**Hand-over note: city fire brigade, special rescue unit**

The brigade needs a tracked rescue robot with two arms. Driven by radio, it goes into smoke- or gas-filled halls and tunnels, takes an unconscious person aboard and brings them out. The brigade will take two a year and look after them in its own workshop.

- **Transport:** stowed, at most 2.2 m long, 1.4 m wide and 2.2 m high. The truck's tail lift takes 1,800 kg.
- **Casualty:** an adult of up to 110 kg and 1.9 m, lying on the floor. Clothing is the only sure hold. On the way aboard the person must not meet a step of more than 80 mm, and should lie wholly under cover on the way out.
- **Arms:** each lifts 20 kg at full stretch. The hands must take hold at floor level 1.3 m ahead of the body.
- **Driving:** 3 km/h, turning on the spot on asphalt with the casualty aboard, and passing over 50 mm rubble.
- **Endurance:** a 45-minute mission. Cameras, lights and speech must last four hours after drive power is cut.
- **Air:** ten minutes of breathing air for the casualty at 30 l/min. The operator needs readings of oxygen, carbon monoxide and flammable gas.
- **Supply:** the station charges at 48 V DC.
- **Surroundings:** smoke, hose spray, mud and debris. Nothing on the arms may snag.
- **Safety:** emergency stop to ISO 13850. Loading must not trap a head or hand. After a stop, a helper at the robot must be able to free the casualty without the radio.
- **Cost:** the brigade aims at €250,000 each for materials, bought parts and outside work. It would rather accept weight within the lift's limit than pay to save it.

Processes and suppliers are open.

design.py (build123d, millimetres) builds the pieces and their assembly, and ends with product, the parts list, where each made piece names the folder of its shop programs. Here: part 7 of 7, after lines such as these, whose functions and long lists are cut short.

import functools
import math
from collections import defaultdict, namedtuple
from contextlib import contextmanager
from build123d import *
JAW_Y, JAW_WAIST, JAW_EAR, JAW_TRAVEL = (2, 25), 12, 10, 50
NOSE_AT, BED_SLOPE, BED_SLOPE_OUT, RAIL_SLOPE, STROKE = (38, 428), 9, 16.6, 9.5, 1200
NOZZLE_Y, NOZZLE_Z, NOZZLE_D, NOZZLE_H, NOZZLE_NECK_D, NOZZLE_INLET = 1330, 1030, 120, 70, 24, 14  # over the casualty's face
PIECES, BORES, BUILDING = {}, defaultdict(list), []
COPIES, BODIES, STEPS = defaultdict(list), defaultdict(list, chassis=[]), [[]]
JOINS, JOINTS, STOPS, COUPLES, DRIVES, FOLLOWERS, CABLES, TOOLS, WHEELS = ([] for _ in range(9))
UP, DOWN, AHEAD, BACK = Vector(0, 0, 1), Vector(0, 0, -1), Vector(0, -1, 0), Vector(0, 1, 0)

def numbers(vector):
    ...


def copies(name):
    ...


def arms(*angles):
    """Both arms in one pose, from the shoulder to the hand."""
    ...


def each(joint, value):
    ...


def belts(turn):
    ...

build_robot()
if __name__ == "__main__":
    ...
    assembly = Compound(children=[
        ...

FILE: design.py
        *copies("Axle sleeve"),  # Axle sleeve
        *copies("Bearing 6205 inner ring"),  # Bearing 6205 inner ring
        *copies("Bearing 6205 outer ring"),  # Bearing 6205 outer ring
        *copies("Wheel seal"),  # Wheel seal
        *copies("Hex bolt M12x35"),  # Hex bolt M12x35
        *copies("Hex bolt M12x30"),  # Hex bolt M12x30
        *copies("Track roller"),  # Track roller
        *copies("Axle post"),  # Axle post
        *copies("Post cap"),  # Post cap
        *copies("Nut M10"),  # Nut M10
        *copies("Hex bolt M10x130"),  # Hex bolt M10x130
        *copies("Traction motor case"),  # Traction motor case
        *copies("Traction motor hub"),  # Traction motor hub
        *copies("Cap screw M10x35"),  # Cap screw M10x35
        *copies("Sprocket"),  # Sprocket
        *copies("Hex bolt M12x40"),  # Hex bolt M12x40
        *copies("Track"),  # Track
        *copies("Rail bed"),  # Rail bed
        *copies("Rail block"),  # Rail block
        *copies("Rail"),  # Rail
        *copies("Cap screw M6x25"),  # Cap screw M6x25
        *copies("Limit switch"),  # Limit switch
        *copies("Cap screw M4x12"),  # Cap screw M4x12
        *copies("Chain end"),  # Chain end
        *copies("Cap screw M3x25"),  # Cap screw M3x25
        *copies("Lock nut M3"),  # Lock nut M3
        *copies("Ball screw"),  # Ball screw
        *copies("Ball nut"),  # Ball nut
        *copies("Nut block"),  # Nut block
        *copies("Cap screw M6x20"),  # Cap screw M6x20
        *copies("Screw buffer"),  # Screw buffer
        *copies("Bearing 7204 inner ring"),  # Bearing 7204 inner ring
        *copies("Bearing 7204 outer ring"),  # Bearing 7204 outer ring
        *copies("Screw support"),  # Screw support
        *copies("Key"),  # Key
        *copies("Slide motor case"),  # Slide motor case
        *copies("Slide motor hub"),  # Slide motor hub
        *copies("Cap screw M4x14"),  # Cap screw M4x14
        *copies("Cap screw M8x90"),  # Cap screw M8x90
        *copies("Cap screw M8x35"),  # Cap screw M8x35
        *copies("Carriage beam"),  # Carriage beam
        *copies("Carriage cheek"),  # Carriage cheek
        *copies("Carriage rib"),  # Carriage rib
        *copies("Chain arm"),  # Chain arm
        *copies("Cap screw M6x16"),  # Cap screw M6x16
        *copies("Cap screw M8x45"),  # Cap screw M8x45
        *copies("Drawer socket"),  # Drawer socket
        *copies("Button screw M6x16"),  # Button screw M6x16
        *copies("Drawer slide outer"),  # Drawer slide outer
        *copies("Drawer slide inner"),  # Drawer slide inner
        *copies("Hex bolt M6x16"),  # Hex bolt M6x16
        *copies("Drawer tub"),  # Drawer tub
        *copies("Drawer side"),  # Drawer side
        *copies("Drawer stop"),  # Drawer stop
        *copies("Drawer liner"),  # Drawer liner
        *copies("Drawer plug"),  # Drawer plug
        *copies("Button screw M4x8"),  # Button screw M4x8
        *copies("Button screw M6x12"),  # Button screw M6x12
        *copies("Control battery"),  # Control battery
        *copies("Drawer lid"),  # Drawer lid
        *copies("Drawer pad"),  # Drawer pad
        *copies("Button screw M4x6"),  # Button screw M4x6
        *copies("Latch keeper"),  # Latch keeper
        *copies("Hex bolt M8x120"),  # Hex bolt M8x120
        *copies("Drawer gate"),  # Drawer gate
        *copies("Gate rib"),  # Gate rib
        *copies("Hinge post leaf"),  # Hinge post leaf
        *copies("Hinge gate leaf"),  # Hinge gate leaf
        *copies("Toggle latch"),  # Toggle latch
        *copies("Toggle lever"),  # Toggle lever
        *copies("Handle foot"),  # Handle foot
        *copies("Drawer handle"),  # Drawer handle
        *copies("Wheel ramp"),  # Wheel ramp
        *copies("Cap screw M6x50"),  # Cap screw M6x50
        *copies("Bed side"),  # Bed side
        *copies("Belt motor case"),  # Belt motor case
        *copies("Belt motor shaft"),  # Belt motor shaft
        *copies("Cap screw M5x20"),  # Cap screw M5x20
        *copies("Bed bar"),  # Bed bar
        *copies("Front slider bed"),  # Front slider bed
        *copies("Flat screw M3x8"),  # Flat screw M3x8
        *copies("Nose roller"),  # Nose roller
        *copies("Roller axle"),  # Roller axle
        *copies("Roller end"),  # Roller end
        *copies("Bearing 6804 inner ring"),  # Bearing 6804 inner ring
        *copies("Bearing 6804 outer ring"),  # Bearing 6804 outer ring
        *copies("Roller washer"),  # Roller washer
        *copies("Drum shaft"),  # Drum shaft
        *copies("Drum end"),  # Drum end
        *copies("Drum"),  # Drum
        *copies("Drum lagging"),  # Drum lagging
        *copies("Rear slider bed"),  # Rear slider bed
        *copies("Transfer bar"),  # Transfer bar
        *copies("Front belt"),  # Front belt
        *copies("Rear belt"),  # Rear belt
        *copies("Cap screw M4x20"),  # Cap screw M4x20
        *copies("Flange bearing housing"),  # Flange bearing housing
        *copies("Flange bearing ring"),  # Flange bearing ring
        *copies("Flat screw M6x16"),  # Flat screw M6x16
        *copies("Take-up block"),  # Take-up block
        *copies("Cap screw M5x25"),  # Cap screw M5x25
        *copies("Nut M6"),  # Nut M6
        *copies("Hex bolt M6x50"),  # Hex bolt M6x50
        *copies("Sprocket key"),  # Sprocket key
        *copies("Chain sprocket"),  # Chain sprocket
        *copies("Set screw M4x5"),  # Set screw M4x5
        *copies("Chain"),  # Chain
        *copies("Guard spacer"),  # Guard spacer
        *copies("Chain guard"),  # Chain guard
        *copies("Button screw M4x20"),  # Button screw M4x20
        *copies("Bed guard"),  # Bed guard
        *copies("Guard hoop"),  # Guard hoop
        *copies("Cam strip"),  # Cam strip
        *copies("Hoop plug"),  # Hoop plug
        *copies("Cap screw M10x60"),  # Cap screw M10x60
        *copies("Nose wheel"),  # Nose wheel
        *copies("Pivot pin"),  # Pivot pin
        *copies("Cap screw M10x30"),  # Cap screw M10x30
        *copies("Bed pin"),  # Bed pin
        *copies("Cap screw M10x45"),  # Cap screw M10x45
        *copies("Wide washer M10"),  # Wide washer M10
        *copies("Lock nut M10"),  # Lock nut M10
        *copies("Cam stud"),  # Cam stud
        *copies("Cam roller"),  # Cam roller
        *copies("Slot cover"),  # Slot cover
        *copies("Head board"),  # Head board
        *copies("Head bumper"),  # Head bumper
        *copies("Belly plate"),  # Belly plate
        *copies("Skid plate"),  # Skid plate
        *copies("Hex bolt M8x16"),  # Hex bolt M8x16
        *copies("Battery rod"),  # Battery rod
        *copies("Power tray"),  # Power tray
        *copies("Fuse block"),  # Fuse block
        *copies("Cap screw M4x8"),  # Cap screw M4x8
        *copies("Traction drive"),  # Traction drive
        *copies("Contactor"),  # Contactor
        *copies("Brake chopper"),  # Brake chopper
        *copies("Main fuse"),  # Main fuse
        *copies("Isolator"),  # Isolator
        *copies("Drive charger"),  # Drive charger
        *copies("Cap screw M6x12"),  # Cap screw M6x12
        *copies("Deck"),  # Deck
        *copies("Skirt left"),  # Skirt left
        *copies("Fender web left"),  # Fender web left
        *copies("Lamp plate"),  # Lamp plate
        *copies("Button screw M5x8"),  # Button screw M5x8
        *copies("Skirt lamp"),  # Skirt lamp
        *copies("Button screw M4x10"),  # Button screw M4x10
        *copies("Bumper sensor"),  # Bumper sensor
        *copies("Dome camera"),  # Dome camera
        *copies("Dome"),  # Dome
        *copies("Deck cover"),  # Deck cover
        *copies("Cap screw M3x8"),  # Cap screw M3x8
        *copies("Deck plug"),  # Deck plug
        *copies("Deck grommet"),  # Deck grommet
        *copies("Button screw M5x12"),  # Button screw M5x12
        *copies("Control tray"),  # Control tray
        *copies("Controller"),  # Controller
        *copies("Video encoder"),  # Video encoder
        *copies("Conveyor drive"),  # Conveyor drive
        *copies("Drawer charger"),  # Drawer charger
        *copies("Safety relay"),  # Safety relay
        *copies("Converter"),  # Converter
        *copies("Skirt right"),  # Skirt right
        *copies("Fender web right"),  # Fender web right
        *copies("Air cylinder"),  # Air cylinder
        *copies("Air strap"),  # Air strap
        *copies("Light strip"),  # Light strip
        *copies("Tunnel camera"),  # Tunnel camera
        *copies("Whisker switch"),  # Whisker switch
        *copies("Mouth scanner"),  # Mouth scanner
        *copies("Button screw M4x12"),  # Button screw M4x12
        *copies("Air nozzle"),  # Air nozzle
        *copies("Front camera"),  # Front camera
        *copies("Cap screw M5x10"),  # Cap screw M5x10
        *copies("Roof"),  # Roof
        *copies("Hood skin"),  # Hood skin
        *copies("Camera pod"),  # Camera pod
        *copies("Hood cheek left"),  # Hood cheek left
        *copies("Hood cheek right"),  # Hood cheek right
        *copies("Window frame"),  # Window frame
        *copies("Window"),  # Window
        *copies("Loudspeaker"),  # Loudspeaker
        *copies("Button screw M3x12"),  # Button screw M3x12
        *copies("Roof collar"),  # Roof collar
        *copies("Aerial"),  # Aerial
        *copies("Set screw M5x5"),  # Set screw M5x5
        *copies("Flank left"),  # Flank left
        *copies("Flank lid left"),  # Flank lid left
        *copies("Lap rail"),  # Lap rail
        *copies("Lid seal"),  # Lid seal
        *copies("Grommet"),  # Grommet
        *copies("Flank lamp"),  # Flank lamp
        *copies("Stop button"),  # Stop button
        *copies("Ring nut"),  # Ring nut
        *copies("Lid collar"),  # Lid collar
        *copies("Short pole"),  # Short pole
        *copies("Radio"),  # Radio
        *copies("Set screw M5x8"),  # Set screw M5x8
        *copies("Aerial clamp"),  # Aerial clamp
        *copies("Pole cap"),  # Pole cap
        *copies("Drive battery"),  # Drive battery
        *copies("Terminal cover"),  # Terminal cover
        *copies("Battery clamp"),  # Battery clamp
        *copies("Lock nut M8"),  # Lock nut M8
        *copies("Door sill"),  # Door sill
        *copies("Battery door"),  # Battery door
        *copies("Flush pull"),  # Flush pull
        *copies("Flank right"),  # Flank right
        *copies("Flank lid right"),  # Flank lid right
        *copies("Long pole"),  # Long pole
        *copies("Gas probe"),  # Gas probe
        *copies("Rear panel"),  # Rear panel
        *copies("Key switch"),  # Key switch
        *copies("Charge socket"),  # Charge socket
        *copies("Pendant socket"),  # Pendant socket
        *copies("Rear camera"),  # Rear camera
        *copies("Pendant holster"),  # Pendant holster
        *copies("Lock nut M5"),  # Lock nut M5
        *copies("Rescue pendant"),  # Rescue pendant
        *copies("Shoulder housing"),  # Shoulder housing
        *copies("Gear 50x115 case"),  # Gear 50x115 case
        *copies("Gear 50x115 output"),  # Gear 50x115 output
        *copies("Gear 50x115 wave generator"),  # Gear 50x115 wave generator
        *copies("Dowel 6x12"),  # Dowel 6x12
        *copies("Rotor shaft 115"),  # Rotor shaft 115
        *copies("Tube bush"),  # Tube bush
        *copies("Motor housing 115"),  # Motor housing 115
        *copies("Stator 115"),  # Stator 115
        *copies("Rotor 115"),  # Rotor 115
        *copies("Motor cap 115"),  # Motor cap 115
        *copies("Lead bush"),  # Lead bush
        *copies("Cap screw M5x80"),  # Cap screw M5x80
        *copies("Brake 112 body"),  # Brake 112 body
        *copies("Brake 112 disc"),  # Brake 112 disc
        *copies("Cap screw M3x20"),  # Cap screw M3x20
        *copies("Rotor magnet ring"),  # Rotor magnet ring
        *copies("Board carrier"),  # Board carrier
        *copies("Driver board"),  # Driver board
        *copies("Cap screw M3x12"),  # Cap screw M3x12
        *copies("Cable tube 115"),  # Cable tube 115
        *copies("Output magnet ring"),  # Output magnet ring
        *copies("Set screw M2x6"),  # Set screw M2x6
        *copies("Cap screw M8x50"),  # Cap screw M8x50
        *copies("Shoulder spacer"),  # Shoulder spacer
        *copies("Shoulder plate"),  # Shoulder plate
        *copies("Gear 140x94 case"),  # Gear 140x94 case
        *copies("Gear 140x94 output"),  # Gear 140x94 output
        *copies("Gear 140x94 crank"),  # Gear 140x94 crank
        *copies("Rotor shaft 85"),  # Rotor shaft 85
        *copies("Motor housing 94"),  # Motor housing 94
        *copies("Stator 94"),  # Stator 94
        *copies("Rotor 94"),  # Rotor 94
        *copies("Motor cap 94"),  # Motor cap 94
        *copies("Cap screw M4x50"),  # Cap screw M4x50
        *copies("Brake 90 body"),  # Brake 90 body
        *copies("Brake 90 disc"),  # Brake 90 disc
        *copies("Cap screw M3x16"),  # Cap screw M3x16
        *copies("Cable tube 85"),  # Cable tube 85
        *copies("Cap screw M6x35"),  # Cap screw M6x35
        *copies("Shoulder cover"),  # Shoulder cover
        *copies("Cap screw M5x35"),  # Cap screw M5x35
        *copies("Cap screw M5x16"),  # Cap screw M5x16
        *copies("Collar"),  # Collar
        *copies("Cap screw M8x40"),  # Cap screw M8x40
        *copies("Upper arm"),  # Upper arm
        *copies("Dowel 10x28"),  # Dowel 10x28
        *copies("Cap screw M8x80"),  # Cap screw M8x80
        *copies("Gear 40x100 case"),  # Gear 40x100 case
        *copies("Gear 40x100 output"),  # Gear 40x100 output
        *copies("Gear 40x100 wave generator"),  # Gear 40x100 wave generator
        *copies("Motor housing 100"),  # Motor housing 100
        *copies("Stator 100"),  # Stator 100
        *copies("Rotor 100"),  # Rotor 100
        *copies("Motor cap 100"),  # Motor cap 100
        *copies("Upper arm cover"),  # Upper arm cover
        *copies("Upper arm lid"),  # Upper arm lid
        *copies("Elbow spacer"),  # Elbow spacer
        *copies("Forearm"),  # Forearm
        *copies("Dowel 6x20"),  # Dowel 6x20
        *copies("Duct cover"),  # Duct cover
        *copies("Elbow housing"),  # Elbow housing
        *copies("Gear 32x85 case"),  # Gear 32x85 case
        *copies("Gear 32x85 output"),  # Gear 32x85 output
        *copies("Gear 32x85 wave generator"),  # Gear 32x85 wave generator
        *copies("Motor housing 85"),  # Motor housing 85
        *copies("Stator 85"),  # Stator 85
        *copies("Rotor 85"),  # Rotor 85
        *copies("Motor cap 85"),  # Motor cap 85
        *copies("Cap screw M6x45"),  # Cap screw M6x45
        *copies("Gear 32x70 case"),  # Gear 32x70 case
        *copies("Gear 32x70 output"),  # Gear 32x70 output
        *copies("Gear 32x70 wave generator"),  # Gear 32x70 wave generator
        *copies("Rotor shaft 70"),  # Rotor shaft 70
        *copies("Motor housing 70"),  # Motor housing 70
        *copies("Stator 70"),  # Stator 70
        *copies("Rotor 70"),  # Rotor 70
        *copies("Motor cap 70"),  # Motor cap 70
        *copies("Cap screw M3x45"),  # Cap screw M3x45
        *copies("Brake 56 body"),  # Brake 56 body
        *copies("Brake 56 disc"),  # Brake 56 disc
        *copies("Cap screw M3x14"),  # Cap screw M3x14
        *copies("Cable tube 70"),  # Cable tube 70
        *copies("Elbow panel"),  # Elbow panel
        *copies("Elbow lid"),  # Elbow lid
        *copies("Cap screw M4x16"),  # Cap screw M4x16
        *copies("Plug box"),  # Plug box
        *copies("Neck"),  # Neck
        *copies("Cap screw M8x30"),  # Cap screw M8x30
        *copies("Fork bridge"),  # Fork bridge
        *copies("Cap screw M6x30"),  # Cap screw M6x30
        *copies("Wrist housing"),  # Wrist housing
        *copies("Trunnion"),  # Trunnion
        *copies("Trunnion bush"),  # Trunnion bush
        *copies("Gear 25x70 case"),  # Gear 25x70 case
        *copies("Gear 25x70 output"),  # Gear 25x70 output
        *copies("Gear 25x70 wave generator"),  # Gear 25x70 wave generator
        *copies("Wrist plate"),  # Wrist plate
        *copies("Gear 32x50 case"),  # Gear 32x50 case
        *copies("Gear 32x50 output"),  # Gear 32x50 output
        *copies("Gear 32x50 wave generator"),  # Gear 32x50 wave generator
        *copies("Rotor shaft 50"),  # Rotor shaft 50
        *copies("Motor housing 50"),  # Motor housing 50
        *copies("Stator 50"),  # Stator 50
        *copies("Rotor 50"),  # Rotor 50
        *copies("Motor cap 50"),  # Motor cap 50
        *copies("Cap screw M3x40"),  # Cap screw M3x40
        *copies("Cable tube 50"),  # Cable tube 50
        *copies("Wrist lid"),  # Wrist lid
        *copies("Cap screw M3x10"),  # Cap screw M3x10
        *copies("Fork inner plate"),  # Fork inner plate
        *copies("Fork plug"),  # Fork plug
        *copies("Cap screw M8x25"),  # Cap screw M8x25
        *copies("Bearing 6805 inner ring"),  # Bearing 6805 inner ring
        *copies("Bearing 6805 outer ring"),  # Bearing 6805 outer ring
        *copies("Fork outer plate"),  # Fork outer plate
        *copies("Fork cover"),  # Fork cover
        *copies("Hand hub"),  # Hand hub
        *copies("Hand ring"),  # Hand ring
        *copies("Lead screw"),  # Lead screw
        *copies("Lead nut"),  # Lead nut
        *copies("Jaw slide"),  # Jaw slide
        *copies("Jaw bush"),  # Jaw bush
        *copies("Guide rod"),  # Guide rod
        *copies("Bearing F626 inner ring"),  # Bearing F626 inner ring
        *copies("Bearing F626 outer ring"),  # Bearing F626 outer ring
        *copies("Gripper cheek"),  # Gripper cheek
        *copies("Gripper motor case"),  # Gripper motor case
        *copies("Gripper motor shaft"),  # Gripper motor shaft
        *copies("Gripper gear"),  # Gripper gear
        *copies("Set screw M3x4"),  # Set screw M3x4
        *copies("Palm"),  # Palm
        *copies("Hand shell"),  # Hand shell
        *copies("Finger"),  # Finger
        *copies("Finger pad"),  # Finger pad
        *copies("Finger tip"),  # Finger tip
        *copies("Cap screw M5x30"),  # Cap screw M5x30
        *copies("Hub cap"),  # Hub cap
    ])
    product = {
        "name": "Tracked rescue robot with two arms and a conveyor bed",
        "yearly": 2,
        "pieces": PIECES,
        "bodies": BODIES,
        "joins": JOINS,
        "joints": JOINTS,
        "stops": STOPS,
        "followers": FOLLOWERS,
        "couples": COUPLES,
        "drives": DRIVES,
        "tools": TOOLS,
        "rolls": {"along": numbers(AHEAD), "wheels": WHEELS},
        # Traction rail, 48 V 250 A: four drive batteries in series, isolator, main fuse, two contactors in series. Battery cables are 35 mm2.
        #   The key switch at the rear works the isolator and enables the converter. The charging socket goes to the drive charger, which raises its 48 V to 57.6 V, then to the isolator's fused tap, and from there to the drawer's charger.
        #   Behind the contactors the brake chopper holds the rail under 58 V when the drives feed back.
        #   Traction motors (95 A rated, 200 A peak): one traction drive each, by three orange cores of 25 mm2 and a lead for brake and encoder.
        #   The left fuse block takes the rail after the contactors, and the right one from it: two cores of 25 mm2 each, on a 150 A fuse.
        #   Slide motor (10 A) and both belt motors (5 A), with brakes and encoders: one conveyor drive each on a 15 A fuse, by orange hybrid cables of 1.5 mm2; the belts' run in the energy chain.
        #   Each arm (28 A with all axes at rated load): two cores of 4 mm2 on a 40 A fuse, from lug to lug through every joint's hollow tube. A board takes its own share through a 20 A fuse.
        #   Each joint's motor and brake: five leads to its driver board, which reads both magnet rings. The gripper's motor and encoder: one lead to the hand's board.
        # Control rail, 24 V 14 A: the drawer's four batteries in series, its plug with a 30 A fuse, converter, fuse blocks. It stays on at a stop. Both rails share their minus.
        #   Controller, video encoder, safety relay, lamps, light strips and bumper sensors: one lead each from a fuse block. One cable with this rail, the brake rail and CAN joins the blocks.
        #   Each arm's bus cable: CAN, this rail for the boards' logic, and the brake rail. The slide's two limit switches: to its conveyor drive.
        #   Front, tunnel, rear and both dome cameras: a lead from a fuse block, and one to the video encoder. Loudspeaker, gas probe, air valve, radio and roof aerial: to the controller. CAN runs from it to all drives.
        # Brake rail, 24 V 6 A: from the control rail through the safety relay to every brake switch, so no motor that feeds back can keep a brake open.
        # Stop circuit: the safety relay's six inputs are the two stop buttons, the controller's safety output, the head bumper, the mouth's guards and the pendant's enabling switch.
        #   A stop button, or the controller on the operator's stop or loss of the radio link, makes the relay open both contactors and the brake rail; all brakes then close by their springs.
        #   The head bumper (by the energy chain) and the mouth's guards (two scanners and the whisker switch on one chain) leave the contactors closed. They switch only the relay's
        #   leads to the three conveyor drives' safe direction inputs: belts and slide stop going in, and can still run out. The relay reports each trip to the controller by CAN.
        #   To free a casualty after a stop: with the stop buttons out, the pendant's enabling switch closes the contactors without the radio link, and its rocker moves the one joint that is chosen, at 3 degrees a second.
        #   A board opens its brake only once its motor carries the load, and nothing else opens an arm's brake, so an arm can't sink. With flat batteries, 48 V is fed in at the charging socket.
        #   A key opens each gripper, and the brakes of slide and tracks have hand releases.
        "cables": CABLES,
        "order": STEPS[0],
        "carries": [{"on": ["Front slider bed-1", "Rear slider bed-1"], "newtons": 1080}],
        "show": [
            {"move": {"roll": 400, **arms(0, 0, 10, 45, 0, 0, 0)}, "seconds": 0.9},
            {"move": {"slide": STROKE, **arms(100, -5, 88, 72, -20, -45, 90), **each("front finger", JAW_TRAVEL)}, "seconds": 1.4},
            {"move": arms(119, -15, 83, 82, -30, -49, 90), "seconds": 0.5},
            {"move": each("front finger", 0), "seconds": 0.3},
            {"move": {"roll": 650, **belts(-360), **arms(80, -10, 72, 35, -75, -50, 45)}, "seconds": 1.1},
            {"move": {"slide": 0, **belts(-720), **arms(0, 0, 10, 45, 0, 0, 0), **each("front finger", 0)}, "seconds": 1.3},
            {"move": {"roll": 0, **arms(0, 0, 0, 0, 0, 0, 0)}, "seconds": 0.9},
        ],
        "spec": {
            "grams": 1500000, "size": [1900, 1200, None], "volts": 48,
            # Breathing air through the bell, from its hose socket to its mouth; the regulator and the valve are part of the bought cylinder.
            "flows": [{"of": "air", "bar": 0.5, "in": [0, NOZZLE_Y + NOZZLE_NECK_D / 2 - 2, NOZZLE_Z - NOZZLE_INLET], "out": [0, NOZZLE_Y, NOZZLE_Z - NOZZLE_H + 5], "bore": 5}],
        },
    }
